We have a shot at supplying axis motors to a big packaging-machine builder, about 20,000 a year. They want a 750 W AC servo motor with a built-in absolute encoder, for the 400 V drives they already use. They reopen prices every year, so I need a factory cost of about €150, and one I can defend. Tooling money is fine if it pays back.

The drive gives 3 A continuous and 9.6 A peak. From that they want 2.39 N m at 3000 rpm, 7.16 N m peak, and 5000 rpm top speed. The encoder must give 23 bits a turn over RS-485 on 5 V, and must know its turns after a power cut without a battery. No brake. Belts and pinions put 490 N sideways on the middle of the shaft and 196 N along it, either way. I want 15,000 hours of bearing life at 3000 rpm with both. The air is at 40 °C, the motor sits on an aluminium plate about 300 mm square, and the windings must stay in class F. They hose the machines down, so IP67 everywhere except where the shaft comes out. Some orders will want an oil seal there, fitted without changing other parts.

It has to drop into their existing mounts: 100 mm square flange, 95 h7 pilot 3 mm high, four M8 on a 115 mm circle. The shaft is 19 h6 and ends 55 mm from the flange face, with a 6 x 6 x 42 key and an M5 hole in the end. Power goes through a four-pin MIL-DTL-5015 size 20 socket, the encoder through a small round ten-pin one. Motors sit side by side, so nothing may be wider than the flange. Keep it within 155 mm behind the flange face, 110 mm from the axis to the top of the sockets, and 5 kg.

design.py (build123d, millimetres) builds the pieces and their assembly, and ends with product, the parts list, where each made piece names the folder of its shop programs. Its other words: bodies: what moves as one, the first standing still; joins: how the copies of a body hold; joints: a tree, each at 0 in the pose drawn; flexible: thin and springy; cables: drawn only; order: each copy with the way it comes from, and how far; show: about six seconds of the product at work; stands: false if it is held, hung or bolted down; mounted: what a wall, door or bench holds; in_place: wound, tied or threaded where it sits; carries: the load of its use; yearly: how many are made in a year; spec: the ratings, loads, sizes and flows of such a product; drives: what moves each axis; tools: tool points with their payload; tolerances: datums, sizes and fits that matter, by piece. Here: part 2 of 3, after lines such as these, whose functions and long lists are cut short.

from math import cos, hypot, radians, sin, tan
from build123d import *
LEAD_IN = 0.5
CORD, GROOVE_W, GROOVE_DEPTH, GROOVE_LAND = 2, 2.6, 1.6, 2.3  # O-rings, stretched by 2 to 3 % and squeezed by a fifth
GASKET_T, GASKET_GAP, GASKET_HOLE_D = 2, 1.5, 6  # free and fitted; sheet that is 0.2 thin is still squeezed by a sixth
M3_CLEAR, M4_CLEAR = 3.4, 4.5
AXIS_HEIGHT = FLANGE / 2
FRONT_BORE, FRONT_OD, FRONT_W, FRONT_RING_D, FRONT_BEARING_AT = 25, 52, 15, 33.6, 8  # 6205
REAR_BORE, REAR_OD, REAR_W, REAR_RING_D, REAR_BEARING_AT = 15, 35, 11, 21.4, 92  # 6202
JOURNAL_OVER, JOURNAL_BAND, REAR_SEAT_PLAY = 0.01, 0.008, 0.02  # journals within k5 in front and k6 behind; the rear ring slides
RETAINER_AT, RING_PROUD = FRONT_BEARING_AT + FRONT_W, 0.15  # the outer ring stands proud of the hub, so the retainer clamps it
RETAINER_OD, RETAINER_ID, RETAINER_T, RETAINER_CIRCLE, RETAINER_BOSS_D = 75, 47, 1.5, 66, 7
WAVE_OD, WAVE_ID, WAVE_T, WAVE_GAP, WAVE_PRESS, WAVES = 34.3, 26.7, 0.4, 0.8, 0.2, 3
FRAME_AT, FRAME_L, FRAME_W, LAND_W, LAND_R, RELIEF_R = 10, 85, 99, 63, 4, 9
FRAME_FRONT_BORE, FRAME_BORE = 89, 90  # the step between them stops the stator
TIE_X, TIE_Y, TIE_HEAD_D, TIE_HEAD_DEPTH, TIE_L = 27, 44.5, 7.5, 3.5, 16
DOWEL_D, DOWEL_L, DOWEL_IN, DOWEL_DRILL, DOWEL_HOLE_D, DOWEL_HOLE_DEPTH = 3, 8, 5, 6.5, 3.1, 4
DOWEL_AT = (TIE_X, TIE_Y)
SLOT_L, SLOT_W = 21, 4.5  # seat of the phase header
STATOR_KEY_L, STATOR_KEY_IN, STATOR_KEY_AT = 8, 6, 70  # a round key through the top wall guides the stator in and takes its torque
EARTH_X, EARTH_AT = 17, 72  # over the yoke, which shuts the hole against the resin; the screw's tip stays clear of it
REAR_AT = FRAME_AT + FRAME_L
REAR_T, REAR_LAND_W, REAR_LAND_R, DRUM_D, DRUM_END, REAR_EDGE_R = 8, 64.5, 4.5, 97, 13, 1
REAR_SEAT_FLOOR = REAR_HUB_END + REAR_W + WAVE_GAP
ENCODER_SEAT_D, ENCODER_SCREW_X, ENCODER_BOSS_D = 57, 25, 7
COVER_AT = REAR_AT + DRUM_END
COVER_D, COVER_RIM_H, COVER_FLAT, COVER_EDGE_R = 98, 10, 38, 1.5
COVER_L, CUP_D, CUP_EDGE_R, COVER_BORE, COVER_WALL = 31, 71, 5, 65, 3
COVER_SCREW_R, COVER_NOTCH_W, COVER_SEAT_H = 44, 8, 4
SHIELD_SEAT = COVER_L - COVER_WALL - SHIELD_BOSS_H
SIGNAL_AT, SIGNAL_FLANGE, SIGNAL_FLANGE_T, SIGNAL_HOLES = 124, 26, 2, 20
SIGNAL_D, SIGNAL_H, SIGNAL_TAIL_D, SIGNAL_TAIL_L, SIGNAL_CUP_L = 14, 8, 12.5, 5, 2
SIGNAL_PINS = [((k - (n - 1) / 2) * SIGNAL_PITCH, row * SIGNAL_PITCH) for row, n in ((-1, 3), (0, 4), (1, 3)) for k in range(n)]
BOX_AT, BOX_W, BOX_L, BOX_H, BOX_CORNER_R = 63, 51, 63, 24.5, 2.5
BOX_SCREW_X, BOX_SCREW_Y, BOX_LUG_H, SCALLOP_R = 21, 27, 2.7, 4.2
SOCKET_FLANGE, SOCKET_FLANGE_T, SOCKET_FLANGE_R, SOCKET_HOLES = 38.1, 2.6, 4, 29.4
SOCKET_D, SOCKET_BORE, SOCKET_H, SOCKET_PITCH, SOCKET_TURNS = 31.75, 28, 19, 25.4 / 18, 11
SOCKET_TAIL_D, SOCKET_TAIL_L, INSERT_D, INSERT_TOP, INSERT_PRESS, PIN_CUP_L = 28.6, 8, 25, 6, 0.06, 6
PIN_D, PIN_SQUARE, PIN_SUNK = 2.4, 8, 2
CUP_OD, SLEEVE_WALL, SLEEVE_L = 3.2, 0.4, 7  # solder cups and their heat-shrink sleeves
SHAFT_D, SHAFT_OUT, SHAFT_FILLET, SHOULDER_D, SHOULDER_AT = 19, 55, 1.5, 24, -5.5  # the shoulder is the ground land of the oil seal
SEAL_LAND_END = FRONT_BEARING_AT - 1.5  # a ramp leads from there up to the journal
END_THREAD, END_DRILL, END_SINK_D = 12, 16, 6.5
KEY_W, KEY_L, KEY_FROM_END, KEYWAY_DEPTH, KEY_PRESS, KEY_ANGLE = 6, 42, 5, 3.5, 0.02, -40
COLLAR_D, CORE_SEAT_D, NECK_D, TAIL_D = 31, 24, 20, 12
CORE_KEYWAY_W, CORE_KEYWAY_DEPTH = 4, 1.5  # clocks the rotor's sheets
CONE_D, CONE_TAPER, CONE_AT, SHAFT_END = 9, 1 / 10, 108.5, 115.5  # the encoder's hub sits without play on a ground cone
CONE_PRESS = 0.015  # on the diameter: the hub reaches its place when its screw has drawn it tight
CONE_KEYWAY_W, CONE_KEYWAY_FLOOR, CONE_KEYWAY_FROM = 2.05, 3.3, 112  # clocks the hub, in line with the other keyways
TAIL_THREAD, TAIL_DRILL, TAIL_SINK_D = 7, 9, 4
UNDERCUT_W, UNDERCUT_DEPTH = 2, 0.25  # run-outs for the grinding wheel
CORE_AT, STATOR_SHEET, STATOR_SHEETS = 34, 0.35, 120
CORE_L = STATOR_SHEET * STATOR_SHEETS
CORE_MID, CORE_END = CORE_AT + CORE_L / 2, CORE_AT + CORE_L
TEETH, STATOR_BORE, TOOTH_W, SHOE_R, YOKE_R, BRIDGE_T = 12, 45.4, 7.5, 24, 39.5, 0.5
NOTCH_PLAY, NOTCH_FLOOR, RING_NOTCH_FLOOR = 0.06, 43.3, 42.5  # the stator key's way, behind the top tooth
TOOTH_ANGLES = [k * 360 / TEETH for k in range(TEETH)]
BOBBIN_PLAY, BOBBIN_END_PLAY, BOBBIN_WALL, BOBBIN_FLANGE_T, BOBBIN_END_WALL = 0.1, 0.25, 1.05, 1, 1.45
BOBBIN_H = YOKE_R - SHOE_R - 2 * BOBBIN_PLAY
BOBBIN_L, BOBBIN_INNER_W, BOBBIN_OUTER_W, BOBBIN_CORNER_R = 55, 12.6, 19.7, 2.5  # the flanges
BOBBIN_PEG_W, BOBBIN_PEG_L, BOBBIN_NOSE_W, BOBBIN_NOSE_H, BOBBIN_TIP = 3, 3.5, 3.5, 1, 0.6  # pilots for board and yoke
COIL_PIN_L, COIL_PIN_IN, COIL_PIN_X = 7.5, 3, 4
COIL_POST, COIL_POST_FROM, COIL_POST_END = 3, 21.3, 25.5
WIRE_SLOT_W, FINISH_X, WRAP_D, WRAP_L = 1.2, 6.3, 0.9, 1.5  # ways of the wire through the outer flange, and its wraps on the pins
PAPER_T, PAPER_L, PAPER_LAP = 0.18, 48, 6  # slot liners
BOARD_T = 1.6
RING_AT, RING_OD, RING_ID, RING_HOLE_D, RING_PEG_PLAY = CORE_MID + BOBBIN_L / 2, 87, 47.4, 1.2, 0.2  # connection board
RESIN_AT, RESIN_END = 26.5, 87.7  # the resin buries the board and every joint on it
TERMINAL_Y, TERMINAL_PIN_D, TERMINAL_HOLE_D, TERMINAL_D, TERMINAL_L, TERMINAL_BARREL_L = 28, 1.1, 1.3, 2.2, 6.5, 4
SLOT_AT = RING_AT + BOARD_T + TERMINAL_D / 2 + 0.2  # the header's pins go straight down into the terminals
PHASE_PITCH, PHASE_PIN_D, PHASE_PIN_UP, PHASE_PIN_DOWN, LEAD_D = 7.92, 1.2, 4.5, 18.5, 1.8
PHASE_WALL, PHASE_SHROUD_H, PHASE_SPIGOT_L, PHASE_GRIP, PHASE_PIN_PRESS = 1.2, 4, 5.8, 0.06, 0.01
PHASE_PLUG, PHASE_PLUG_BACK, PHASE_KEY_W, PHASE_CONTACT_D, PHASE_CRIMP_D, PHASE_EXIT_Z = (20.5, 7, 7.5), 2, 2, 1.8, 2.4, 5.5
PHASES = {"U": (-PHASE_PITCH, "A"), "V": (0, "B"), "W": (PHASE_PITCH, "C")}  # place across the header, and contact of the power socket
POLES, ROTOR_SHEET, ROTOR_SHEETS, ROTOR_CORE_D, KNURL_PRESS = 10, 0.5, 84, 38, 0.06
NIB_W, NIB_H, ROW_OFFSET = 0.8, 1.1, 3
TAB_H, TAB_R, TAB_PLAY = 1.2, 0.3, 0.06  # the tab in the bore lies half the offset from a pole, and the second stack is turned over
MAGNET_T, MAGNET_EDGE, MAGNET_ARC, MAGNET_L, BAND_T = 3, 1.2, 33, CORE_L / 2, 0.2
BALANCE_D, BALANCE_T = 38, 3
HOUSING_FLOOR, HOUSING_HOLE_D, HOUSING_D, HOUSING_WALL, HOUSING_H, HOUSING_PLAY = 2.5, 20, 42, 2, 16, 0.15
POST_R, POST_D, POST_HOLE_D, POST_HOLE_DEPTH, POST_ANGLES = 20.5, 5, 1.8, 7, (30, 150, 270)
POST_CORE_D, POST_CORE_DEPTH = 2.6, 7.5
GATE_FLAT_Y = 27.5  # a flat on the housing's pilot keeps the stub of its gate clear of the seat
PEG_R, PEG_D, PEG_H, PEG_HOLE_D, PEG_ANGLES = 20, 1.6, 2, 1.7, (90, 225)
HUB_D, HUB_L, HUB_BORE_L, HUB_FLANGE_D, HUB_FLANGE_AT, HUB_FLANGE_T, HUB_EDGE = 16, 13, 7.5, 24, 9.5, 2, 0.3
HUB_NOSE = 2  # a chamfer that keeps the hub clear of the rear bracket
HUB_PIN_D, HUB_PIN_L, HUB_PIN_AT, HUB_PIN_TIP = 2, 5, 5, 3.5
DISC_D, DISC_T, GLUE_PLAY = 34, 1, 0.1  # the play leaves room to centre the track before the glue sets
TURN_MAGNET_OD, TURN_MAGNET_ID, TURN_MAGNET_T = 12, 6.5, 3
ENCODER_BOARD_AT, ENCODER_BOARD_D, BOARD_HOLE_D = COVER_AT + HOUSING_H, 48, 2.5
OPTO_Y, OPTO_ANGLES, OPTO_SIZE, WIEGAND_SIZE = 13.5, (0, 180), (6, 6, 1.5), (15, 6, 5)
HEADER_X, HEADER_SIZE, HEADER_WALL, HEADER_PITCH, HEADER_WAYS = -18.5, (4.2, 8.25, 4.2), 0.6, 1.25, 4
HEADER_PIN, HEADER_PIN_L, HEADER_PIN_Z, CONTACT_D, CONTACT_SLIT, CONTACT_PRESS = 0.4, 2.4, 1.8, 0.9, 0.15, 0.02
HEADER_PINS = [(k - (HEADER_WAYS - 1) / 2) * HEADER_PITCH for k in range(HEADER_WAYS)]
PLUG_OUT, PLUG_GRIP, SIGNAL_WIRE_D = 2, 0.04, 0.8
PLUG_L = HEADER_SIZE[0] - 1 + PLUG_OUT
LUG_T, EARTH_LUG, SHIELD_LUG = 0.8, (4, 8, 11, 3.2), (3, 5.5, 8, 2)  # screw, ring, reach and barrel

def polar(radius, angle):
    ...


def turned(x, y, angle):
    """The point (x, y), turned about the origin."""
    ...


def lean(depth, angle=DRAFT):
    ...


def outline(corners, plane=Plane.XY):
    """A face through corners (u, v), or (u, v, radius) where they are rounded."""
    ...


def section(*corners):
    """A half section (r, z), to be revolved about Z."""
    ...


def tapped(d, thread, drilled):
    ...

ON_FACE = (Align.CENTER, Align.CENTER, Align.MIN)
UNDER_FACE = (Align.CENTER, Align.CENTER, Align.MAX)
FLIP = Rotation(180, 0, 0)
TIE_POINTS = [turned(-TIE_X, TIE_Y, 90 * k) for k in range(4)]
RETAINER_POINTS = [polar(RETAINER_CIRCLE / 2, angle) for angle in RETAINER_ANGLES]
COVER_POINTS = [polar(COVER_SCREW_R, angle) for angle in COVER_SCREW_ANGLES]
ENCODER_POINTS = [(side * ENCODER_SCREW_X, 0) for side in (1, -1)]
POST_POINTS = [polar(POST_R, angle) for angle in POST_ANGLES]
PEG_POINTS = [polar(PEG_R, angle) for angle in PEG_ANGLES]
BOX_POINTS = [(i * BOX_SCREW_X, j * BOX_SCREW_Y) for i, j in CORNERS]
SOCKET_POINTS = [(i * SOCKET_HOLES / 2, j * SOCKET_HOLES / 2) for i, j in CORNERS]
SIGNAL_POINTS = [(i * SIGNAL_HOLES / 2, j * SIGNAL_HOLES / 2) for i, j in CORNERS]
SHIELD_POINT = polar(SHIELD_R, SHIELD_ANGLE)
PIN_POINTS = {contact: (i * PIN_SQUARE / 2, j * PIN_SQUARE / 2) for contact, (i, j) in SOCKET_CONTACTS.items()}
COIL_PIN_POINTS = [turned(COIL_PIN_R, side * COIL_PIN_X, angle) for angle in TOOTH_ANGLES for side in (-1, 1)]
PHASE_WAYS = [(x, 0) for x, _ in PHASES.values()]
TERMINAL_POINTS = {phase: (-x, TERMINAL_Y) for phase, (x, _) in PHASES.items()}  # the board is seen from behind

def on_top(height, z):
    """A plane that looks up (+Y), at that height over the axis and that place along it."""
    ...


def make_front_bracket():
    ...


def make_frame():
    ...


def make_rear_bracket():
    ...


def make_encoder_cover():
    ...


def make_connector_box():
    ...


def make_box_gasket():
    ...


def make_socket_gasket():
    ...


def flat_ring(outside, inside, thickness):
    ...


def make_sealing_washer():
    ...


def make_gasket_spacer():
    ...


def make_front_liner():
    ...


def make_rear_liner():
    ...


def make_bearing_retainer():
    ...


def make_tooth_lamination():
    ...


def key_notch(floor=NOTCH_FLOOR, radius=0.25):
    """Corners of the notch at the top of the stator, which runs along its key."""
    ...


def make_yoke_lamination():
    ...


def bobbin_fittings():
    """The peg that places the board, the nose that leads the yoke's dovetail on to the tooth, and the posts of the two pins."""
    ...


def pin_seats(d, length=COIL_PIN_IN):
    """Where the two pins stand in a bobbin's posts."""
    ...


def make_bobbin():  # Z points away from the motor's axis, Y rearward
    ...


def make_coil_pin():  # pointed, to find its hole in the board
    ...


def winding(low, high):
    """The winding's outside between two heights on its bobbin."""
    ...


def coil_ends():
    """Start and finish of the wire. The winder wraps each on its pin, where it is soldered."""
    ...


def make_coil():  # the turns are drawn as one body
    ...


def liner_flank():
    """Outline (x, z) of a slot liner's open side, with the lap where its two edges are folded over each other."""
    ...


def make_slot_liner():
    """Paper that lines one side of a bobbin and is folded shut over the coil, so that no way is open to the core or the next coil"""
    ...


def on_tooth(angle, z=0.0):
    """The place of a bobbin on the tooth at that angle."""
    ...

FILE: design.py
def connection_outline():
    """Twelve notches in the bore take the bobbins' pegs. The board is laid on with the notch in its rim in line with the yoke's."""
    with BuildSketch() as face:
        Circle(RING_OD / 2)
        Circle(RING_ID / 2, mode=Mode.SUBTRACT)
        with PolarLocations(SHOE_R, TEETH):
            RectangleRounded(2 * BOBBIN_FLANGE_T + 1, BOBBIN_PEG_W + RING_PEG_PLAY, 0.5, mode=Mode.SUBTRACT)
        add(outline(key_notch(RING_NOTCH_FLOOR, 0.5)), mode=Mode.SUBTRACT)
    return face.sketch


def make_connection_board():
    with BuildPart() as board:
        extrude(connection_outline(), BOARD_T)
        with Locations(COIL_PIN_POINTS):
            Hole(RING_HOLE_D / 2)
        with Locations(*TERMINAL_POINTS.values()):
            Hole(TERMINAL_HOLE_D / 2)
    return board.part


def make_lead_terminal():  # its leg stands in the board; its barrel opens along +Y, with a funnel for the header's pin
    axis, bore = SLOT_AT - RING_AT - BOARD_T, PHASE_PIN_D / 2 + 0.05
    with BuildPart() as terminal:
        with Locations((0, 0, -BOARD_T)):
            Cylinder(TERMINAL_PIN_D / 2, BOARD_T + 0.5, align=ON_FACE)
        with Locations((0, TERMINAL_L / 2 - 1, 0)):
            Box(TERMINAL_D - 0.8, TERMINAL_L - 0.5, 0.5, align=ON_FACE)
        with Locations(Pos(0, TERMINAL_L, axis) * Rotation(90, 0, 0)):
            Cylinder(TERMINAL_D / 2, TERMINAL_BARREL_L, align=ON_FACE)
            Cylinder(bore, TERMINAL_BARREL_L, align=ON_FACE, mode=Mode.SUBTRACT)
            Cone(TERMINAL_D / 2 - 0.1, bore, 0.6, align=ON_FACE, mode=Mode.SUBTRACT)
    return terminal.part


def phase_plug_outline(over=0.0):
    """The plug from above, with the rib that keys it. The row of its contacts lies on X."""
    width, depth, _ = PHASE_PLUG
    with BuildSketch() as face:
        with Locations((0, PHASE_PLUG_BACK - depth / 2)):
            Rectangle(width + over, depth + over)
        with Locations((PHASE_PITCH / 2, PHASE_PLUG_BACK - depth)):
            Rectangle(PHASE_KEY_W, 2 * PHASE_WALL)
    return face.sketch


def make_phase_header():  # z = 0 is the top of the frame, whose slot its spigot shuts against the resin
    width, depth, _ = PHASE_PLUG
    with BuildPart() as header:
        with BuildSketch():
            SlotOverall(SLOT_L + PHASE_GRIP, SLOT_W + PHASE_GRIP)
        extrude(amount=-PHASE_SPIGOT_L)
        chamfer(header.edges().group_by(Axis.Z)[0], LEAD_IN)
        with Locations((0, PHASE_PLUG_BACK - depth / 2)):
            Box(width + 2 * PHASE_WALL, depth + 2 * PHASE_WALL, PHASE_WALL + PHASE_SHROUD_H, align=ON_FACE)
        extrude(phase_plug_outline().moved(Pos(0, 0, PHASE_WALL)), PHASE_SHROUD_H, mode=Mode.SUBTRACT)
        with Locations(PHASE_WAYS):
            Hole((PHASE_PIN_D - PHASE_PIN_PRESS) / 2)
    return header.part


def make_phase_pin():  # z = 0 is the top of the frame
    with BuildPart() as pin:
        with Locations((0, 0, -PHASE_PIN_DOWN)):
            Cylinder(PHASE_PIN_D / 2, PHASE_PIN_DOWN + PHASE_WALL + PHASE_PIN_UP, align=ON_FACE)
        chamfer(pin.edges().filter_by(GeomType.CIRCLE), 0.3)
    return pin.part


def phase_contact_shape(over=0.0):
    """An upright socket, with a crimp barrel that points along -Y."""
    with BuildPart() as shape:
        Cylinder((PHASE_CONTACT_D + over) / 2, PHASE_EXIT_Z, align=ON_FACE)
        with BuildSketch(Plane.XZ.offset(-PHASE_CONTACT_D / 2 - 0.2)):
            with Locations((0, PHASE_EXIT_Z)):
                Circle((PHASE_CRIMP_D + over) / 2)
        extrude(amount=PHASE_PLUG[1] - PHASE_PLUG_BACK + PHASE_CONTACT_D / 2 + 0.2)
    return shape.part


def make_phase_plug():  # its leads leave toward the flange
    with BuildPart() as plug:
        extrude(phase_plug_outline(PLUG_GRIP), PHASE_PLUG[2])
        chamfer(plug.edges().group_by(Axis.Z)[0], LEAD_IN)
        with Locations(PHASE_WAYS):
            add(phase_contact_shape(-CONTACT_PRESS), mode=Mode.SUBTRACT)
        with Locations([(x, -PHASE_CRIMP_D, PHASE_EXIT_Z) for x, _ in PHASE_WAYS]):
            Cylinder(LEAD_D / 2, PHASE_PLUG[1], rotation=(90, 0, 0), align=ON_FACE, mode=Mode.SUBTRACT)
    return plug.part


def make_phase_contact():  # two leaves spring on to the pin
    with BuildPart() as contact:
        add(phase_contact_shape())
        Cylinder((PHASE_PIN_D - CONTACT_PRESS) / 2, PHASE_PIN_UP + 0.3, align=ON_FACE, mode=Mode.SUBTRACT)
        Box(2 * PHASE_CONTACT_D, CONTACT_SLIT, PHASE_PIN_UP - 1, align=ON_FACE, mode=Mode.SUBTRACT)
        with Locations((0, -PHASE_CONTACT_D, PHASE_EXIT_Z)):
            Cylinder(LEAD_D / 2, PHASE_PLUG[1], rotation=(90, 0, 0), align=ON_FACE, mode=Mode.SUBTRACT)
    return contact.part


def wound_tooth():
    """The room that a bobbin takes with its coil, liners and pins."""
    flank = liner_flank()
    with BuildPart() as room:
        add(winding(BOBBIN_FLANGE_T, BOBBIN_H - BOBBIN_FLANGE_T))
        extrude(section(*flank, *[(-x, z) for x, z in flank[::-1]]), PAPER_L / 2, both=True)
        for width, z in ((BOBBIN_INNER_W, 0), (BOBBIN_OUTER_W, BOBBIN_H - BOBBIN_FLANGE_T)):
            with BuildSketch(Plane.XY.offset(z)):
                RectangleRounded(width, BOBBIN_L, BOBBIN_CORNER_R)
            extrude(amount=BOBBIN_FLANGE_T)
        add([bobbin_fittings(), coil_ends(), pin_seats(WRAP_D, COIL_PIN_L)])
    return room.part


def make_stator_resin():  # z = 0 is the middle of the core; it also fills every gap in the slots and soaks the turns
    half, board, top = CORE_L / 2, RING_AT - CORE_MID, on_top(FRAME_W / 2, SLOT_AT - CORE_MID)
    with BuildPart() as resin:
        for start, end, outside in ((RESIN_AT - CORE_MID, -half, FRAME_FRONT_BORE), (half, RESIN_END - CORE_MID, FRAME_BORE)):
            with Locations((0, 0, start)):
                add(flat_ring(outside, STATOR_BORE, end - start))
        # The gaps between neighbouring liners join the two ends
        with BuildSketch(Plane.XY.offset(-half)):
            with PolarLocations((SHOE_R + YOKE_R) / 2 + 1, TEETH, start_angle=180 / TEETH):
                Rectangle(YOKE_R - SHOE_R - 4, 0.5)
        extrude(amount=CORE_L)
        with Locations([on_tooth(angle) for angle in TOOTH_ANGLES]):
            add(wound_tooth(), mode=Mode.SUBTRACT)
        extrude(connection_outline().moved(Pos(0, 0, board)), BOARD_T, mode=Mode.SUBTRACT)
        with Locations([(x, y, board + BOARD_T) for x, y in TERMINAL_POINTS.values()]):
            add(make_lead_terminal(), mode=Mode.SUBTRACT)
        with BuildSketch(top):
            SlotOverall(SLOT_L, SLOT_W)
        extrude(amount=-PHASE_SPIGOT_L, mode=Mode.SUBTRACT)
        with BuildSketch(top):
            with Locations(PHASE_WAYS):
                Circle(PHASE_PIN_D / 2 + 0.1)
        extrude(amount=-PHASE_PIN_DOWN - 0.5, mode=Mode.SUBTRACT)
    return resin.part


# ---------------------------------------------------------------- rotor

def shaft_front(stock=0.0):
    """Outline (r, station) from the drive end to the collar; stock is left on what is ground."""
    end, land, journal = SHAFT_D / 2 + stock, SHOULDER_D / 2 + stock, (FRONT_BORE + JOURNAL_OVER) / 2 + stock
    return [(SHAFT_D / 2 - LEAD_IN, -SHAFT_OUT), (end, -SHAFT_OUT + LEAD_IN + stock), (end, SHOULDER_AT, SHAFT_FILLET),
            (SHOULDER_D / 2 - LEAD_IN, SHOULDER_AT), (land, SHOULDER_AT + LEAD_IN + stock), (land, SEAL_LAND_END),
            (journal, FRONT_BEARING_AT), (journal, RETAINER_AT), (COLLAR_D / 2 - LEAD_IN, RETAINER_AT),
            (COLLAR_D / 2, RETAINER_AT + LEAD_IN)]


def cone_r(station):
    return (CONE_D - (station - CONE_AT) * CONE_TAPER) / 2


def shaft_rear(stock=0.0):
    """Outline (r, station) from the encoder's end to the collar."""
    journal, seat, knee = (REAR_BORE + JOURNAL_OVER) / 2 + stock, CORE_SEAT_D / 2, SHAFT_END - LEAD_IN - stock
    bearing_end, collar, shoulder = REAR_BEARING_AT + REAR_W, CORE_AT - BALANCE_T, CONE_AT - UNDERCUT_W
    return [(cone_r(SHAFT_END) - LEAD_IN, SHAFT_END), (cone_r(knee) + stock, knee), (cone_r(shoulder) + stock, shoulder), (TAIL_D / 2, shoulder),
            (TAIL_D / 2, bearing_end), (journal - stock - LEAD_IN, bearing_end), (journal, bearing_end - 1 - 2 * stock), (journal, REAR_BEARING_AT),
            (NECK_D / 2 - LEAD_IN, REAR_BEARING_AT), (NECK_D / 2, REAR_BEARING_AT - LEAD_IN), (NECK_D / 2, CORE_SEAT_END),
            (seat - LEAD_IN, CORE_SEAT_END), (seat, CORE_SEAT_END - 1.5), (seat, collar), (COLLAR_D / 2 - LEAD_IN, collar),
            (COLLAR_D / 2, collar - LEAD_IN)]


UNDERCUTS = [(FRONT_BORE, RETAINER_AT - UNDERCUT_W), (REAR_BORE, REAR_BEARING_AT), (CONE_D, CONE_AT - UNDERCUT_W)]  # diameter, first station
KEY_AT, CORE_SEAT_END = -SHAFT_OUT + KEY_FROM_END + KEY_L / 2, CORE_END + BALANCE_T + 2
# Keyways for the coupling, the core and the encoder's hub: width, radius of the floor, radius of the shaft, first and last station
KEYWAYS = [(KEY_W - KEY_PRESS, SHAFT_D / 2 - KEYWAY_DEPTH, SHAFT_D / 2, KEY_AT - KEY_L / 2, KEY_AT + KEY_L / 2),
           (CORE_KEYWAY_W, CORE_SEAT_D / 2 - CORE_KEYWAY_DEPTH, CORE_SEAT_D / 2, CORE_AT - CORE_KEYWAY_W / 2, CORE_SEAT_END + CORE_KEYWAY_W / 2),
           (CONE_KEYWAY_W, CONE_KEYWAY_FLOOR, CONE_D / 2, CONE_KEYWAY_FROM, SHAFT_END + CONE_KEYWAY_W)]


def make_shaft():  # z is the station; the keyways look along +Y
    with BuildPart() as shaft:
        revolve(section((0, -SHAFT_OUT), *shaft_front(), *shaft_rear()[::-1], (0, SHAFT_END)), Axis.Z)
        for diameter, station in UNDERCUTS:
            with Locations((0, 0, station)):
                add(flat_ring(diameter + 1, diameter - 2 * UNDERCUT_DEPTH, UNDERCUT_W), mode=Mode.SUBTRACT)
        for end, d, thread, drilled, sink in ((Pos(0, 0, -SHAFT_OUT) * FLIP, 5, END_THREAD, END_DRILL, END_SINK_D),
                                              (Pos(0, 0, SHAFT_END), 3, TAIL_THREAD, TAIL_DRILL, TAIL_SINK_D)):
            with Locations(end):
                add(tapped(d, thread, drilled), mode=Mode.SUBTRACT)
                Cone(0, sink / 2, lean(sink / 2, 60), align=UNDER_FACE, mode=Mode.SUBTRACT)
        for width, floor, top, first, last in KEYWAYS:
            with BuildSketch(on_top(floor, (first + last) / 2)):
                SlotOverall(last - first, width, rotation=90)
            extrude(amount=top - floor, mode=Mode.SUBTRACT)
    return shaft.part


def make_key():
    with BuildPart() as key:
        with BuildSketch():
            SlotOverall(KEY_L, KEY_W, rotation=90)
        extrude(amount=KEY_W)
        chamfer(key.edges().group_by(Axis.Z)[0] + key.edges().group_by(Axis.Z)[-1], 0.3)
    return key.part


def make_stator_key():  # a dowel, whose round side leads the yoke's notch on
    return make_dowel(KEY_W, STATOR_KEY_L)


def rotor_bore():
    """The bore of a rotor sheet, with its tab on +X."""
    with BuildSketch() as bore:
        Circle((CORE_SEAT_D - KNURL_PRESS) / 2)
        with Locations((CORE_SEAT_D / 2, 0)):
            RectangleRounded(2 * TAB_H, CORE_KEYWAY_W - TAB_PLAY, TAB_R, mode=Mode.SUBTRACT)
    return bore.sketch


def make_rotor_lamination():  # nibs on the rim place the magnets
    with BuildPart() as sheet:
        with BuildSketch():
            Circle(ROTOR_CORE_D / 2)
            with PolarLocations(ROTOR_CORE_D / 2, POLES, start_angle=180 / POLES + ROW_OFFSET / 2):
                Rectangle(2 * NIB_H, NIB_W)
            add(rotor_bore(), mode=Mode.SUBTRACT)
        extrude(amount=ROTOR_SHEET)
    return sheet.part


def magnet_crown():
    core = ROTOR_CORE_D / 2
    return Edge.make_three_point_arc(polar(core + MAGNET_EDGE, -MAGNET_ARC / 2), (core + MAGNET_T, 0), polar(core + MAGNET_EDGE, MAGNET_ARC / 2))


def make_magnet():  # thick in the middle and thin at the edges, against cogging
    with BuildPart() as magnet:
        with BuildSketch():
            with BuildLine():
                add(crown := magnet_crown())
                seat = ThreePointArc(polar(ROTOR_CORE_D / 2, -MAGNET_ARC / 2), (ROTOR_CORE_D / 2, 0), polar(ROTOR_CORE_D / 2, MAGNET_ARC / 2))
                Line(crown @ 0, seat @ 0)
                Line(crown @ 1, seat @ 1)
            make_face()
        extrude(amount=MAGNET_L, dir=(0, 0, 1))
    return magnet.part


def make_magnet_band():  # drawn taut from crown to crown
    crown = magnet_crown()
    with BuildPart() as band:
        for radius, mode in ((crown.radius + BAND_T, Mode.ADD), (crown.radius, Mode.SUBTRACT)):
            with BuildSketch():
                RegularPolygon(crown.arc_center.X, POLES)
                offset(amount=radius)
            extrude(amount=MAGNET_L, mode=mode)
    return band.part


def make_balance_ring():  # drilled where the rotor is heavy
    return flat_ring(BALANCE_D, CORE_SEAT_D - KNURL_PRESS, BALANCE_T)


# ---------------------------------------------------------------- encoder

def make_encoder_housing():
    outer, inner, draft = HOUSING_D / 2, HOUSING_D / 2 - HOUSING_WALL, lean(HOUSING_H - HOUSING_FLOOR, 1)
    pilot = (ENCODER_SEAT_D - HOUSING_PLAY) / 2
    with BuildPart() as housing:
        revolve(section((HOUSING_HOLE_D / 2, 0), (pilot - LEAD_IN, 0), (pilot, LEAD_IN), (pilot, HOUSING_FLOOR), (outer + draft, HOUSING_FLOOR, 0.4),
                        (outer, HOUSING_H), (inner, HOUSING_H), (inner - draft, HOUSING_FLOOR, 0.8), (HOUSING_HOLE_D / 2, HOUSING_FLOOR)), Axis.Z)
        split(bisect_by=Plane.XZ.offset(GATE_FLAT_Y), keep=Keep.BOTTOM)
        with Locations([(x, y, HOUSING_FLOOR) for x, y in POST_POINTS]):
            Cone(POST_D / 2 + draft, POST_D / 2, HOUSING_H - HOUSING_FLOOR, align=ON_FACE)
        with Locations([(x, y, HOUSING_H) for x, y in POST_POINTS]):
            Cylinder(POST_HOLE_D / 2, POST_HOLE_DEPTH, align=UNDER_FACE, mode=Mode.SUBTRACT)
        with Locations(POST_POINTS):
            Cone(POST_CORE_D / 2, POST_CORE_D / 2 - lean(POST_CORE_DEPTH, 1), POST_CORE_DEPTH, align=ON_FACE, mode=Mode.SUBTRACT)
        with Locations([(x, y, HOUSING_H) for x, y in PEG_POINTS]):
            Cylinder(PEG_D / 2, PEG_H, align=ON_FACE)
        chamfer(housing.edges().group_by(Axis.Z)[-1], 0.3)
        with Locations(ENCODER_POINTS):
            Hole(M3_CLEAR / 2, HOUSING_FLOOR)
    return housing.part


def hub_cone(depth):
    """The point (r, z) of the hub's bore at that depth."""
    return cone_r(CONE_AT + depth) - CONE_PRESS / 2, depth


def make_encoder_hub():
    hub, flange, bore, pocket, edge = HUB_D / 2, HUB_FLANGE_D / 2, CONE_D / 2, (TURN_MAGNET_OD + GLUE_PLAY) / 2, HUB_EDGE
    with BuildPart() as part:
        revolve(section((bore + edge, 0), (hub - HUB_NOSE, 0), (hub, HUB_NOSE), (hub, HUB_FLANGE_AT), (flange, HUB_FLANGE_AT),
                        (flange, HUB_FLANGE_AT + HUB_FLANGE_T),
                        (hub, HUB_FLANGE_AT + HUB_FLANGE_T), (hub, HUB_L - edge), (hub - edge, HUB_L), (pocket + edge, HUB_L), (pocket, HUB_L - edge),
                        (pocket, HUB_L - TURN_MAGNET_T), (M3_CLEAR / 2, HUB_L - TURN_MAGNET_T), (M3_CLEAR / 2, HUB_BORE_L),
                        hub_cone(HUB_BORE_L), hub_cone(edge)), Axis.Z)
        with Locations(on_top(hub, HUB_PIN_AT)):
            Cylinder(HUB_PIN_D / 2, hub - HUB_PIN_TIP, align=UNDER_FACE, mode=Mode.SUBTRACT)
    return part.part


def make_code_disc():
    return flat_ring(DISC_D, HUB_D + GLUE_PLAY, DISC_T)


def make_turn_magnet():
    return flat_ring(TURN_MAGNET_OD, TURN_MAGNET_ID, TURN_MAGNET_T)


def make_encoder_board():
    with BuildPart() as board:
        Cylinder(ENCODER_BOARD_D / 2, BOARD_T, align=ON_FACE)
        with Locations(POST_POINTS):
            Hole(BOARD_HOLE_D / 2)
        with Locations(PEG_POINTS):
            Hole(PEG_HOLE_D / 2)
    return board.part


def make_optical_sensor():
    with BuildPart() as sensor:
        Box(*OPTO_SIZE, align=UNDER_FACE)
        with Locations((0, 0, -OPTO_SIZE[2])):
            Box(OPTO_SIZE[0] - 2, OPTO_SIZE[1] - 2, 0.2, align=ON_FACE, mode=Mode.SUBTRACT)
    return sensor.part


def make_turn_sensor():  # a coil on a Wiegand wire between two end blocks
    length, width, height = WIEGAND_SIZE
    with BuildPart() as sensor:
        with GridLocations(length - 3, 0, 2, 1):
            Box(3, width, height, align=ON_FACE)
        with Locations((0, 0, height / 2)):
            Cylinder(height / 2 - 0.4, length - 6, rotation=(0, 90, 0))
    return sensor.part


def plug_outline(over=0.0):
    """The plug's section, with the rib that keys it."""
    width, height = HEADER_SIZE[1] - 2 * HEADER_WALL, HEADER_SIZE[2] - 3 * HEADER_WALL
    with BuildSketch(Plane.YZ) as face:
        with Locations((0, HEADER_WALL + height / 2)):
            Rectangle(width + over, height + over)
        with Locations((0, HEADER_WALL + height)):
            Rectangle(width / 3, 2 * HEADER_WALL)
    return face.sketch


def header_ways(d):
    with BuildSketch(Plane.YZ) as ways:
        with Locations([(y, HEADER_PIN_Z) for y in HEADER_PINS]):
            Circle(d / 2)
    return ways.sketch


def make_header():  # its mouth looks along -X
    with BuildPart() as header:
        Box(*HEADER_SIZE, align=ON_FACE)
        extrude(plug_outline().moved(Pos(HEADER_SIZE[0] / 2 - 1, 0, 0)), HEADER_SIZE[0], dir=(-1, 0, 0), mode=Mode.SUBTRACT)
        extrude(header_ways(HEADER_PIN - CONTACT_PRESS), HEADER_SIZE[0], mode=Mode.SUBTRACT)
    return header.part

def make_header_pin():  # x = 0 is the floor of the header's mouth; its foot lies on the board
    back, r = 1 + HEADER_PIN, HEADER_PIN / 2
    with BuildPart() as pin:
        with BuildSketch(Plane.YZ.offset(-HEADER_PIN_L)):
            with Locations((0, HEADER_PIN_Z)):
                Circle(r)
        extrude(amount=HEADER_PIN_L + back)
        extrude(section((back - r, HEADER_PIN_Z + 2 * r), (back - r, 0), (back + 1, 0), (back + 1, r), (back + r, r),
                        (back + r, HEADER_PIN_Z + 2 * r)),
                1.25 * r, both=True)
    return pin.part


def make_harness_plug():
    with BuildPart() as plug:
        extrude(plug_outline(PLUG_GRIP), PLUG_L, dir=(-1, 0, 0))
        extrude(header_ways(CONTACT_D - CONTACT_PRESS), -PLUG_L, mode=Mode.SUBTRACT)
    return plug.part


def make_plug_contact():  # two leaves spring on to the pin; the other end is crimped on its wire
    with BuildPart() as contact:
        with BuildSketch(Plane.YZ):
            with Locations((0, HEADER_PIN_Z)):
                Circle(CONTACT_D / 2)
                Circle((HEADER_PIN - CONTACT_PRESS) / 2, mode=Mode.SUBTRACT)
        extrude(amount=-PLUG_L)
        with Locations((0, 0, HEADER_PIN_Z)):
            Box(2 * HEADER_PIN_L + 1, CONTACT_SLIT, 2 * CONTACT_D, mode=Mode.SUBTRACT)
    return contact.part


# ---------------------------------------------------------------- sockets

def make_power_shell():
    """The coupling thread is drawn as rings"""
    r, top, crest = SOCKET_D / 2, SOCKET_FLANGE_T + SOCKET_H, 0.2
    ridges = [corner for k in range(SOCKET_TURNS) for z in [top - (SOCKET_TURNS + 0.5 - k) * SOCKET_PITCH]
              for corner in ((r - 0.8, z), (r, z + SOCKET_PITCH / 2 - crest), (r, z + SOCKET_PITCH / 2), (r - 0.8, z + SOCKET_PITCH - crest))]
    with BuildPart() as shell:
        with BuildSketch():
            RectangleRounded(SOCKET_FLANGE, SOCKET_FLANGE, SOCKET_FLANGE_R)
            Circle(INSERT_D / 2, mode=Mode.SUBTRACT)
            with Locations(SOCKET_POINTS):
                Circle(3.2 / 2, mode=Mode.SUBTRACT)
        extrude(amount=SOCKET_FLANGE_T)
        revolve(section((INSERT_D / 2, -SOCKET_TAIL_L), (SOCKET_TAIL_D / 2 - LEAD_IN, -SOCKET_TAIL_L), (SOCKET_TAIL_D / 2, LEAD_IN - SOCKET_TAIL_L),
                        (SOCKET_TAIL_D / 2, SOCKET_FLANGE_T), (r + 0.4, SOCKET_FLANGE_T), (r - 0.3, SOCKET_FLANGE_T + 0.8), *ridges,
                        (r - 0.8, top - 0.3),
                        (r - 1.1, top), (SOCKET_BORE / 2 + 0.2, top), (SOCKET_BORE / 2, top - 0.2), (SOCKET_BORE / 2, INSERT_TOP),
                        (INSERT_D / 2, INSERT_TOP)), Axis.Z)
        with Locations((0, -SOCKET_BORE / 2, INSERT_TOP)):  # polarising key
            Box(2.4, 2.4, top - INSERT_TOP - 2, align=ON_FACE)
    return shell.part


def make_power_insert():
    with BuildPart() as insert:
        with BuildSketch(Plane.XY.offset(-SOCKET_TAIL_L)):
            Circle((INSERT_D + INSERT_PRESS) / 2)
            with Locations(*PIN_POINTS.values()):
                Circle((PIN_D - INSERT_PRESS) / 2, mode=Mode.SUBTRACT)
        extrude(amount=SOCKET_TAIL_L + INSERT_TOP)
    return insert.part


def make_power_pin():
    r, tip, cup = PIN_D / 2, SOCKET_FLANGE_T + SOCKET_H - PIN_SUNK, -SOCKET_TAIL_L - PIN_CUP_L
    with BuildPart() as pin:
        revolve(section((0, cup + 4), (1, cup + 4), (1, cup), (CUP_OD / 2, cup), (CUP_OD / 2, -SOCKET_TAIL_L), (r, -SOCKET_TAIL_L), (r, tip, r - 0.1),
                        (0, tip)), Axis.Z)
    return pin.part


def make_cup_sleeve():  # shrunk over a solder cup and the end of its lead
    return flat_ring(CUP_OD + 2 * SLEEVE_WALL, CUP_OD - INSERT_PRESS, SLEEVE_L)


def make_encoder_socket():  # shell, insulator and pins are drawn as one body
    top = SIGNAL_FLANGE_T + SIGNAL_H
    with BuildPart() as socket:
        with BuildSketch():
            RectangleRounded(SIGNAL_FLANGE, SIGNAL_FLANGE, 3)
            with Locations(SIGNAL_POINTS):
                Circle(2.7 / 2, mode=Mode.SUBTRACT)
        extrude(amount=SIGNAL_FLANGE_T)
        revolve(section((0, -SIGNAL_TAIL_L), (SIGNAL_TAIL_D / 2 - LEAD_IN, -SIGNAL_TAIL_L), (SIGNAL_TAIL_D / 2, LEAD_IN - SIGNAL_TAIL_L),
                        (SIGNAL_TAIL_D / 2, 1),
                        (SIGNAL_D / 2, 1), (SIGNAL_D / 2, top - 4), (SIGNAL_D / 2 - 0.6, top - 4), (SIGNAL_D / 2 - 0.6, top - 2.5),
                        (SIGNAL_D / 2, top - 2.5),
                        (SIGNAL_D / 2 - 0.8, top), (SIGNAL_D / 2 - 1.6, top), (SIGNAL_D / 2 - 1.6, 3), (0, 3)), Axis.Z)
        with Locations([(x, y, -SIGNAL_TAIL_L - SIGNAL_CUP_L) for x, y in SIGNAL_PINS]):
            Cylinder(0.4, SIGNAL_CUP_L + SIGNAL_TAIL_L + top - 2, align=ON_FACE)
        with Locations((0, 1.6 - SIGNAL_D / 2, 3)):
            Box(1.5, 1.2, top - 4, align=ON_FACE)
    return socket.part


def ring_lug(screw, ring_d, reach, barrel_d):
    """A crimp ring terminal whose barrel points along +X."""
    with BuildPart() as lug:
        with BuildSketch():
            Circle(ring_d / 2)
            Rectangle(reach - 1, barrel_d - 0.6, align=(Align.MIN, Align.CENTER))
            Circle((screw + 0.3) / 2, mode=Mode.SUBTRACT)
        extrude(amount=LUG_T)
        with BuildSketch(Plane.YZ.offset(reach)):
            with Locations((0, barrel_d / 2 + 0.1)):
                Circle(barrel_d / 2)
                Circle(0.28 * barrel_d, mode=Mode.SUBTRACT)
        extrude(amount=ring_d / 2 + 2 - reach)
    return lug.part


def make_earth_lug():
    return ring_lug(*EARTH_LUG)


def make_shield_lug():
    return ring_lug(*SHIELD_LUG)


# ---------------------------------------------------------------- standard parts

def make_inner_ring(bore, ring_d, width):
    with BuildPart() as ring:
        add(flat_ring(ring_d, bore, width))
        chamfer(ring.edges().filter_by(GeomType.CIRCLE).group_by(SortBy.RADIUS)[0], 0.8)
        with Locations((0, 0, width / 2)):
            Torus(ring_d / 2 + 0.15 * width, 0.26 * width + 0.01, mode=Mode.SUBTRACT)
    return ring.part


def make_outer_ring(ring_d, outside, width):
    """The outer ring with its seals, and the track of the balls as one bead"""
    with BuildPart() as ring:
        add(flat_ring(outside, ring_d + 0.6, width))
        chamfer(ring.edges().filter_by(GeomType.CIRCLE).group_by(SortBy.RADIUS)[-1], 0.6)
        with Locations((0, 0, width / 2)):
            Torus(ring_d / 2 + 0.15 * width, 0.26 * width)
    return ring.part


def make_wave_washer():  # 2.5 high when free, and drawn nearly as fitted
    swing = (WAVE_GAP + WAVE_PRESS - WAVE_T) / 2
    rims = [Edge.make_spline([(*polar(d / 2, angle), swing * (1 + cos(radians(WAVES * angle)))) for angle in range(0, 360, 10)], periodic=True)
            for d in (WAVE_ID, WAVE_OD)]
    with BuildPart() as washer:
        add(Solid.extrude(Face.make_surface_from_curves(*rims), (0, 0, WAVE_T)))
    return washer.part


def make_o_ring(bore):  # stretched into the groove of a spigot for that bore
    with BuildPart() as ring:
        Torus(bore / 2 - GROOVE_DEPTH + CORD / 2, CORD / 2)
    return ring.part


def make_dowel(d=DOWEL_D, length=DOWEL_L):
    with BuildPart() as dowel:
        Cylinder(d / 2, length, align=ON_FACE)
        chamfer(dowel.edges().filter_by(GeomType.CIRCLE), d / 10)
    return dowel.part


def make_screw(d, length, head_d, head_h, drive, washer=None):
    """A screw whose head, or captive washer (diameter, thickness), bears on z = 0."""
    under = [(washer[0] / 2, 0), (washer[0] / 2, washer[1]), (head_d / 2, washer[1])] if washer else [(head_d / 2, 0)]
    top = head_h + (washer[1] if washer else 0)
    with BuildPart() as screw:
        revolve(section((0, -length), (0.38 * d, -length), (d / 2, 0.12 * d - length), (d / 2, 0), *under,
                        (head_d / 2, top, 0.55 * head_h if drive == "cross" else 0.1 * d), (0, top)), Axis.Z)
        with BuildSketch(Plane.XY.offset(top)):
            if drive == "hexagon":
                RegularPolygon(0.42 * d, 6, major_radius=False)
            elif drive == "cross":
                Rectangle(d, d / 4)
                Rectangle(d / 4, d)
            else:
                Circle(d / 2)
                with PolarLocations(0.55 * d, 6):
                    Circle(0.19 * d, mode=Mode.SUBTRACT)
        extrude(amount=-0.55 * head_h, mode=Mode.SUBTRACT)
    return screw.part


# ---------------------------------------------------------------- places

MOTOR = Plane(origin=(0, 0, AXIS_HEIGHT), x_dir=(-1, 0, 0), z_dir=(0, 1, 0)).location
FRAME_TOP = AXIS_HEIGHT + FRAME_W / 2
BOX_FOOT = FRAME_TOP + GASKET_GAP
SOCKET_FOOT = BOX_FOOT + BOX_H + GASKET_GAP
POWER_CUP = SOCKET_FOOT - SOCKET_TAIL_L - SLEEVE_L
SIGNAL_FOOT = AXIS_HEIGHT + COVER_FLAT
SIGNAL_CUP = SIGNAL_FOOT - SIGNAL_TAIL_L - SIGNAL_CUP_L
SQUEEZE = (GASKET_T - GASKET_GAP) / 2
O_RING_AT = GROOVE_LAND + GROOVE_W / 2
ROWS = [(CORE_AT + row * MAGNET_L, KEY_ANGLE + (0.5 - row) * ROW_OFFSET) for row in range(2)]  # station, and angle of the first pole
KEY_UP = KEY_ANGLE - 90  # turns a piece's +Y to the keyways
BOARD_TOP, PLUG_X = ENCODER_BOARD_AT + BOARD_T, HEADER_X + HEADER_SIZE[0] / 2 - 1
M3_WASHER, EARTH_WASHER = (6, 0.7), (8, 0.8)  # toothed, and captive on their screws


def at(station, x=0.0, y=0.0, angle=0.0):
    return MOTOR * Location((x, y, station), (0, 0, angle))


if __name__ == "__main__":
    tooth_sheet, yoke_sheet, rotor_sheet = make_tooth_lamination(), make_yoke_lamination(), make_rotor_lamination()
    bobbin, coil, magnet, band, balance_ring = make_bobbin(), make_coil(), make_magnet(), make_magnet_band(), make_balance_ring()
    dowel, power_pin, terminal = make_dowel(), make_power_pin(), make_lead_terminal()
    coil_pin, slot_liner, phase_pin, phase_contact = make_coil_pin(), make_slot_liner(), make_phase_pin(), make_phase_contact()
    optical_sensor, cup_sleeve = make_optical_sensor(), make_cup_sleeve()
    header_pin, contact, spacer = make_header_pin(), make_plug_contact(), make_gasket_spacer()
    tie_screw = make_screw(4, TIE_L, 7, 3.1, "six-lobe")
    pan_screw = make_screw(3, 8, 5.6, 2.4, "cross")
    button_screw = make_screw(3, 8, 5.7, 1.65, "hexagon")
    cover_screw = make_screw(3, 10, 5.5, 3, "hexagon")
    box_screw = make_screw(3, 10 - M3_WASHER[1], 5.5, 3, "hexagon", M3_WASHER)
    socket_screw = make_screw(3, 10 - M3_WASHER[1], 5.5, 2, "cross", M3_WASHER)
    shield_screw = make_screw(3, 6 - M3_WASHER[1], 5.5, 2, "cross", M3_WASHER)
    signal_screw = make_screw(2.5, 6, 5, 2.1, "cross")
    board_screw = make_screw(2.2, 6.5, 4.2, 1.8, "cross")
    assembly = Compound(children=[
        at(0) * make_front_bracket(),  # Front bracket-1
        at(FRAME_AT) * make_frame(),  # Frame-1
        at(REAR_AT) * make_rear_bracket(),  # Rear bracket-1
        at(COVER_AT) * make_encoder_cover(),  # Encoder cover-1
        *[at(TIE_HEAD_DEPTH, x, y) * FLIP * tie_screw for x, y in TIE_POINTS],  # Bracket screw
        *[at(REAR_AT + REAR_T - TIE_HEAD_DEPTH, x, y) * tie_screw for x, y in TIE_POINTS],  # Bracket screw
        *[at(station, *DOWEL_AT) * dowel for station in (FRAME_AT + DOWEL_IN - DOWEL_L, REAR_AT - DOWEL_IN)],  # Dowel
        *[at(COVER_AT + COVER_SEAT_H, x, y) * cover_screw for x, y in COVER_POINTS],  # Cover screw
        at(FRAME_AT + O_RING_AT) * make_o_ring(FRAME_FRONT_BORE),  # Front O-ring-1
        at(REAR_AT - O_RING_AT) * make_o_ring(FRAME_BORE),  # Rear O-ring-1
        at(COVER_AT + O_RING_AT) * make_o_ring(COVER_BORE),  # Cover O-ring-1
        at(FRONT_BEARING_AT) * make_front_liner(),  # Front liner-1
        at(REAR_AT + REAR_SEAT_FLOOR) * FLIP * make_rear_liner(),  # Rear liner-1
        at(FRONT_BEARING_AT) * make_outer_ring(FRONT_RING_D, FRONT_OD, FRONT_W),  # Front bearing outer ring-1
        at(FRONT_BEARING_AT) * make_inner_ring(FRONT_BORE, FRONT_RING_D, FRONT_W),  # Front bearing inner ring-1
        at(REAR_BEARING_AT) * make_outer_ring(REAR_RING_D, REAR_OD, REAR_W),  # Rear bearing outer ring-1
        at(REAR_BEARING_AT) * make_inner_ring(REAR_BORE, REAR_RING_D, REAR_W),  # Rear bearing inner ring-1
        at(REAR_BEARING_AT + REAR_W - WAVE_PRESS / 2) * make_wave_washer(),  # Wave washer-1
        at(RETAINER_AT) * make_bearing_retainer(),  # Bearing retainer-1
        *[at(RETAINER_AT + RETAINER_T, x, y) * button_screw for x, y in RETAINER_POINTS],  # Retainer screw
        *[at(CORE_AT + k * STATOR_SHEET) * tooth_sheet for k in range(STATOR_SHEETS)],  # Tooth lamination
        *[at(CORE_AT + k * STATOR_SHEET) * yoke_sheet for k in range(STATOR_SHEETS)],  # Yoke lamination
        *[MOTOR * on_tooth(angle, CORE_MID) * bobbin for angle in TOOTH_ANGLES],  # Bobbin
        *[MOTOR * on_tooth(angle, CORE_MID) * coil for angle in TOOTH_ANGLES],  # Coil
        *[MOTOR * on_tooth(angle, CORE_MID) * Rotation(0, 0, turn) * slot_liner for angle in TOOTH_ANGLES for turn in (0, 180)],  # Slot liner
        *[at(CORE_MID + COIL_POST_END - COIL_PIN_IN, *point, TOOTH_ANGLES[k // 2]) * coil_pin for k, point in enumerate(COIL_PIN_POINTS)],  # Coil pin
        at(RING_AT) * make_connection_board(),  # Connection board-1
        *[at(RING_AT + BOARD_T, x, y) * terminal for x, y in TERMINAL_POINTS.values()],  # Lead terminal
        Pos(0, STATOR_KEY_AT, FRAME_TOP - STATOR_KEY_IN) * make_stator_key(),  # Stator key-1
        at(CORE_MID) * make_stator_resin(),  # Stator resin-1
        at(0, angle=KEY_UP) * make_shaft(),  # Shaft-1
        at(0, angle=KEY_UP) * on_top(SHAFT_D / 2 - KEYWAY_DEPTH, KEY_AT).location * make_key(),  # Key-1
        *[at(CORE_AT + k * ROTOR_SHEET, angle=KEY_ANGLE) * rotor_sheet for k in range(ROTOR_SHEETS // 2)],  # Rotor lamination
        *[at(CORE_MID + (k + 1) * ROTOR_SHEET, angle=KEY_ANGLE) * FLIP * rotor_sheet for k in range(ROTOR_SHEETS // 2)],  # Rotor lamination
        *[at(station, angle=angle + k * 360 / POLES) * magnet for station, angle in ROWS for k in range(POLES)],  # Magnet
        *[at(station, angle=angle) * band for station, angle in ROWS],  # Magnet band
        *[at(station) * balance_ring for station in (CORE_AT - BALANCE_T, CORE_END)],  # Balance ring
        at(COVER_AT) * make_encoder_housing(),  # Encoder housing-1
        *[at(COVER_AT + HOUSING_FLOOR, x, y) * pan_screw for x, y in ENCODER_POINTS],  # Encoder screw
        at(CONE_AT, angle=KEY_UP) * make_encoder_hub(),  # Encoder hub-1
        at(CONE_AT, angle=KEY_UP) * on_top(HUB_PIN_TIP, HUB_PIN_AT).location * make_dowel(HUB_PIN_D, HUB_PIN_L),  # Hub pin-1
        at(CONE_AT + HUB_FLANGE_AT + HUB_FLANGE_T) * make_code_disc(),  # Code disc-1
        at(CONE_AT + HUB_L - TURN_MAGNET_T) * make_turn_magnet(),  # Turn magnet-1
        at(CONE_AT + HUB_L - TURN_MAGNET_T) * make_screw(3, 8, 5.5, 3, "hexagon"),  # Hub screw-1
        at(ENCODER_BOARD_AT) * make_encoder_board(),  # Encoder board-1
        *[at(ENCODER_BOARD_AT, *turned(0, OPTO_Y, angle), angle) * optical_sensor for angle in OPTO_ANGLES],  # Optical sensor
        at(BOARD_TOP) * make_turn_sensor(),  # Turn sensor-1
        at(BOARD_TOP, HEADER_X) * make_header(),  # Header-1
        *[at(BOARD_TOP, PLUG_X, y) * header_pin for y in HEADER_PINS],  # Header pin
        at(BOARD_TOP, PLUG_X) * make_harness_plug(),  # Harness plug-1
        *[at(BOARD_TOP, PLUG_X, y) * contact for y in HEADER_PINS],  # Plug contact
        *[at(BOARD_TOP, x, y) * board_screw for x, y in POST_POINTS],  # Board screw
        Pos(0, SIGNAL_AT, SIGNAL_FOOT - GASKET_GAP - SQUEEZE) * make_sealing_washer(),  # Sealing washer-1
        Pos(0, SIGNAL_AT, SIGNAL_FOOT) * make_encoder_socket(),  # Encoder socket-1
        *[Pos(x, SIGNAL_AT + y, SIGNAL_FOOT + SIGNAL_FLANGE_T) * signal_screw for x, y in SIGNAL_POINTS],  # Encoder socket screw
        at(COVER_AT + SHIELD_SEAT, *SHIELD_POINT) * FLIP * make_shield_lug(),  # Shield lug-1
        at(COVER_AT + SHIELD_SEAT - LUG_T, *SHIELD_POINT) * FLIP * shield_screw,  # Shield screw-1
        Location((EARTH_X, EARTH_AT, FRAME_TOP), (0, 0, -90)) * make_earth_lug(),  # Earth lug-1
        Pos(EARTH_X, EARTH_AT, FRAME_TOP + LUG_T) * make_screw(4, 8 - EARTH_WASHER[1], 7, 2.6, "cross", EARTH_WASHER),  # Earth screw-1
        Pos(0, BOX_AT, FRAME_TOP - SQUEEZE) * make_box_gasket(),  # Box gasket-1
        *[Pos(x, BOX_AT + y, FRAME_TOP) * spacer for x, y in BOX_POINTS],  # Gasket spacer
        *[Pos(x, BOX_AT + y, BOX_FOOT + BOX_H) * spacer for x, y in SOCKET_POINTS],  # Gasket spacer
        Pos(0, SLOT_AT, FRAME_TOP) * make_phase_header(),  # Phase header-1
        *[Pos(x, SLOT_AT, FRAME_TOP) * phase_pin for x, _ in PHASE_WAYS],  # Phase header pin
        Pos(0, SLOT_AT, FRAME_TOP + PHASE_WALL) * make_phase_plug(),  # Phase plug-1
        *[Pos(x, SLOT_AT, FRAME_TOP + PHASE_WALL) * phase_contact for x, _ in PHASE_WAYS],  # Phase plug contact
        Pos(0, BOX_AT, BOX_FOOT) * make_connector_box(),  # Connector box-1
        *[Pos(x, BOX_AT + y, BOX_FOOT + BOX_LUG_H) * box_screw for x, y in BOX_POINTS],  # Box screw
        Pos(0, BOX_AT, BOX_FOOT + BOX_H - SQUEEZE) * make_socket_gasket(),  # Socket gasket-1
        Pos(0, BOX_AT, SOCKET_FOOT) * make_power_shell(),  # Power socket shell-1
        Pos(0, BOX_AT, SOCKET_FOOT) * make_power_insert(),  # Power socket insert-1
        *[Pos(x, BOX_AT + y, SOCKET_FOOT) * power_pin for x, y in PIN_POINTS.values()],  # Power socket pin
        *[Pos(x, BOX_AT + y, POWER_CUP) * cup_sleeve for x, y in PIN_POINTS.values()],  # Cup sleeve
        *[Pos(x, BOX_AT + y, SOCKET_FOOT + SOCKET_FLANGE_T) * socket_screw for x, y in SOCKET_POINTS],  # Power socket screw
    ])


# ---------------------------------------------------------------- the product

FORWARD, REARWARD, UP, DOWN = [0, -1, 0], [0, 1, 0], [0, 0, 1], [0, 0, -1]


def copies(name, count, first=1):
    return [f"{name}-{k}" for k in range(first, first + count)]


def put(what, way=None, travel=20):
    step = {"put": [what] if isinstance(what, str) else what}
    return step if way is None else {**step, "from": way, "travel": travel}


def outward(angle):
    """The direction away from the axis at that angle."""
    x, y = polar(1, angle)
    return [-x, 0, y]


def stacked(sheets):
    return [put(sheets[0])] + [put(sheet, REARWARD, 5) for sheet in sheets[1:]]


def bonded(sheets):
    return [[a, b, "glue"] for a, b in zip(sheets, sheets[1:])]


def male(d, pitch, length):
    return [{"male": True, "d": d, "pitch": pitch, "from": [0, 0, 0], "to": [0, 0, -length]}]


def fit(diameter, z, size):
    """The band of a round face about a piece's Z axis."""
    return {"at": [diameter / 2, 0, z], "size": size}


def cable(d, colour, way):
    return {"d": d, "finish": f"{colour} plastic", "through": [["stator", list(point), list(heading)] for point, heading in way]}


LEAD_BEND = 3.2 * LEAD_D
LEAD_LEVEL = POWER_CUP - LEAD_BEND


def spare_loop(pin, outer_x, outer_z, ahead):
    """Past a pin of the power socket and back to its solder cup: slack to hold the box aside and reach plug and earth screw."""
    x, y = pin[0], BOX_AT + pin[1]
    turn, reach = y - LEAD_BEND - ahead, hypot(outer_x - x, LEAD_LEVEL - outer_z) / 2
    return [((outer_x, turn, outer_z), FORWARD), (((outer_x + x) / 2, turn - reach, (outer_z + LEAD_LEVEL) / 2),
                                                  (x - outer_x, 0, LEAD_LEVEL - outer_z)),
            ((x, turn, LEAD_LEVEL), REARWARD), ((x, y - LEAD_BEND, LEAD_LEVEL), REARWARD), ((x, y, POWER_CUP), UP)]


def phase_lead(phase, outer_x, sag, colour):
    """From that phase's way of the plug to its contact of the power socket."""
    x, contact = PHASES[phase]
    start = (x, SLOT_AT + PHASE_PLUG_BACK - PHASE_PLUG[1], FRAME_TOP + PHASE_WALL + PHASE_EXIT_Z)
    return cable(LEAD_D, colour, [(start, FORWARD), *spare_loop(PIN_POINTS[contact], outer_x, LEAD_LEVEL - sag, 0.5)])


def earth_lead():
    _, _, reach, barrel_d = EARTH_LUG
    height = FRAME_TOP + barrel_d / 2 + 0.1
    return cable(LEAD_D, "green", [((EARTH_X, EARTH_AT - reach, height), FORWARD), *spare_loop(PIN_POINTS["D"], EARTH_X, height, 5)])


def shield_lead(pin):
    """From the lug in the cover to the shield's contact of the encoder socket."""
    (x, y), (_, _, reach, barrel_d) = SHIELD_POINT, SHIELD_LUG
    return cable(SIGNAL_WIRE_D, "green", [((-x - reach, COVER_AT + SHIELD_SEAT - barrel_d / 2 - 0.1, AXIS_HEIGHT + y), (-1, 0, 0)),
                                          ((pin[0], SIGNAL_AT + pin[1], SIGNAL_CUP), UP)])


def signal_wire(way, pin, colour):
    """From the plug, the long way round the encoder, to a solder cup of the socket: slack to hold the cover aside and pull the plug."""
    x, y = PLUG_L - PLUG_X, BOARD_TOP + HEADER_PIN_Z
    run = ENCODER_BOARD_D / 2 + 2.8
    # The wires leave the plug one above the other, and then lie side by side along the axis
    turns = [(run + way * 1.1 * SIGNAL_WIRE_D, -19, y)] + [(run + 0.5, angle, y + 1 - (HEADER_WAYS - 1 - way) * 1.5 * SIGNAL_WIRE_D)
                                                         for angle in range(-65, -246, -60)]
    loop = [((polar(radius, angle)[0], station, AXIS_HEIGHT + polar(radius, angle)[1]), (polar(1, angle)[1], 0, -polar(1, angle)[0]))
            for radius, angle, station in turns]
    return cable(SIGNAL_WIRE_D, colour, [((x, y, AXIS_HEIGHT + HEADER_PINS[way]), (1, 0, 0)), *loop, ((pin[0], SIGNAL_AT + pin[1], SIGNAL_CUP), UP)])


TOOTH_SHEETS, YOKE_SHEETS = copies("Tooth lamination", STATOR_SHEETS), copies("Yoke lamination", STATOR_SHEETS)
CORE_SHEETS, MAGNETS = copies("Rotor lamination", ROTOR_SHEETS), copies("Magnet", 2 * POLES)
BOBBINS, COILS = copies("Bobbin", TEETH), copies("Coil", TEETH)
COIL_PINS, SLOT_LINERS, TERMINALS = copies("Coil pin", 2 * TEETH), copies("Slot liner", 2 * TEETH), copies("Lead terminal", 3)
PHASE_HEADER, PHASE_CONNECTOR = ["Phase header-1", *copies("Phase header pin", 3)], ["Phase plug-1", *copies("Phase plug contact", 3)]
PHASE_HEADER_NAME = "feed-through header 7.92 mm, 3 ways, long tails, keyed, 630 V 10 A"
PHASE_PLUG_NAME = "crimp plug 7.92 mm, 3 ways, side exit, keyed, 630 V 10 A"
POWER_SOCKET = ["Power socket shell-1", "Power socket insert-1", *copies("Power socket pin", 4)]
POWER_SOCKET_NAME = "receptacle MIL-DTL-5015 20-4P, 4 pins, 500 V 23 A"
HEADER, HEADER_NAME = ["Header-1", *copies("Header pin", HEADER_WAYS)], "board header 1.25 mm, 4 ways, side entry, keyed, 1 A"
PLUG, PLUG_NAME = ["Harness plug-1", *copies("Plug contact", HEADER_WAYS)], "crimp plug 1.25 mm, 4 ways, keyed, 1 A"
CASTING, PAINT = "aluminium A380", "#2b2622 paint"

product = {
    "name": "AC servo motor 750 W 400 V",
    "yearly": 20000,
    "pieces": {
        "Front bracket": {"folder": "front_bracket", "material": CASTING,
                          "finish": "aluminium"},  # recess and edges keep their dark paint
        "Frame": {"folder": "frame", "material": "aluminium 6063-T6", "finish": PAINT},
        "Rear bracket": {"folder": "rear_bracket", "material": CASTING, "finish": PAINT},
        "Encoder cover": {"folder": "encoder_cover", "material": CASTING, "finish": "#38383a paint"},
        "Connector box": {"folder": "connector_box", "material": CASTING, "finish": PAINT},
        "Shaft": {"folder": "shaft", "material": "steel C45", "finish": "steel"},
        "Tooth lamination": {"folder": "tooth_lamination", "material": "electrical steel M270-35A", "finish": "steel"},
        "Yoke lamination": {"folder": "yoke_lamination", "material": "electrical steel M270-35A", "finish": "steel"},
        "Rotor lamination": {"folder": "rotor_lamination", "material": "electrical steel M400-50A", "finish": "steel"},
        "Bobbin": {"folder": "bobbin", "material": "PBT-GF30 V0", "finish": "#e8e2d0 plastic"},
        "Connection board": {"folder": "connection_board", "material": "FR4", "finish": "green plastic"},
        "Balance ring": {"folder": "balance_ring", "material": "aluminium 5052-H32", "finish": "aluminium"},
        "Front liner": {"folder": "front_liner", "material": "steel C45", "finish": "steel"},
        "Rear liner": {"folder": "rear_liner", "material": "steel C45", "finish": "steel"},
        "Bearing retainer": {"folder": "bearing_retainer", "material": "structural steel S355", "finish": "zinc steel"},
        "Encoder housing": {"folder": "encoder_housing", "material": "PPS-GF40", "finish": "black plastic"},
        "Encoder hub": {"folder": "encoder_hub", "material": "aluminium 6061-T6", "finish": "aluminium"},
        "Encoder board": {"folder": "encoder_board", "material": "FR4", "finish": "green plastic"},
        "Box gasket": {"folder": "box_gasket", "material": "rubber NBR", "finish": "black rubber"},
        "Socket gasket": {"folder": "socket_gasket", "material": "rubber NBR", "finish": "#55585a rubber"},
        "Sealing washer": {"folder": "sealing_washer", "material": "rubber NBR", "finish": "black rubber"},
        "Gasket spacer": {"folder": "gasket_spacer", "material": "aluminium 5052-H32", "finish": "aluminium"},
        "Coil": {"bought": "motor winding wire, enamelled copper 0.63, grade 2, class F, 7.8 m in 66 turns, 3 A", "material": "copper",
                 "finish": "copper", "grams": 22.4},
        "Slot liner": {"bought": "aramid insulating paper tape 0.18 x 48, class H", "material": "aramid paper", "finish": "#e9dfb8 plastic",
                       "grams": 0.3},
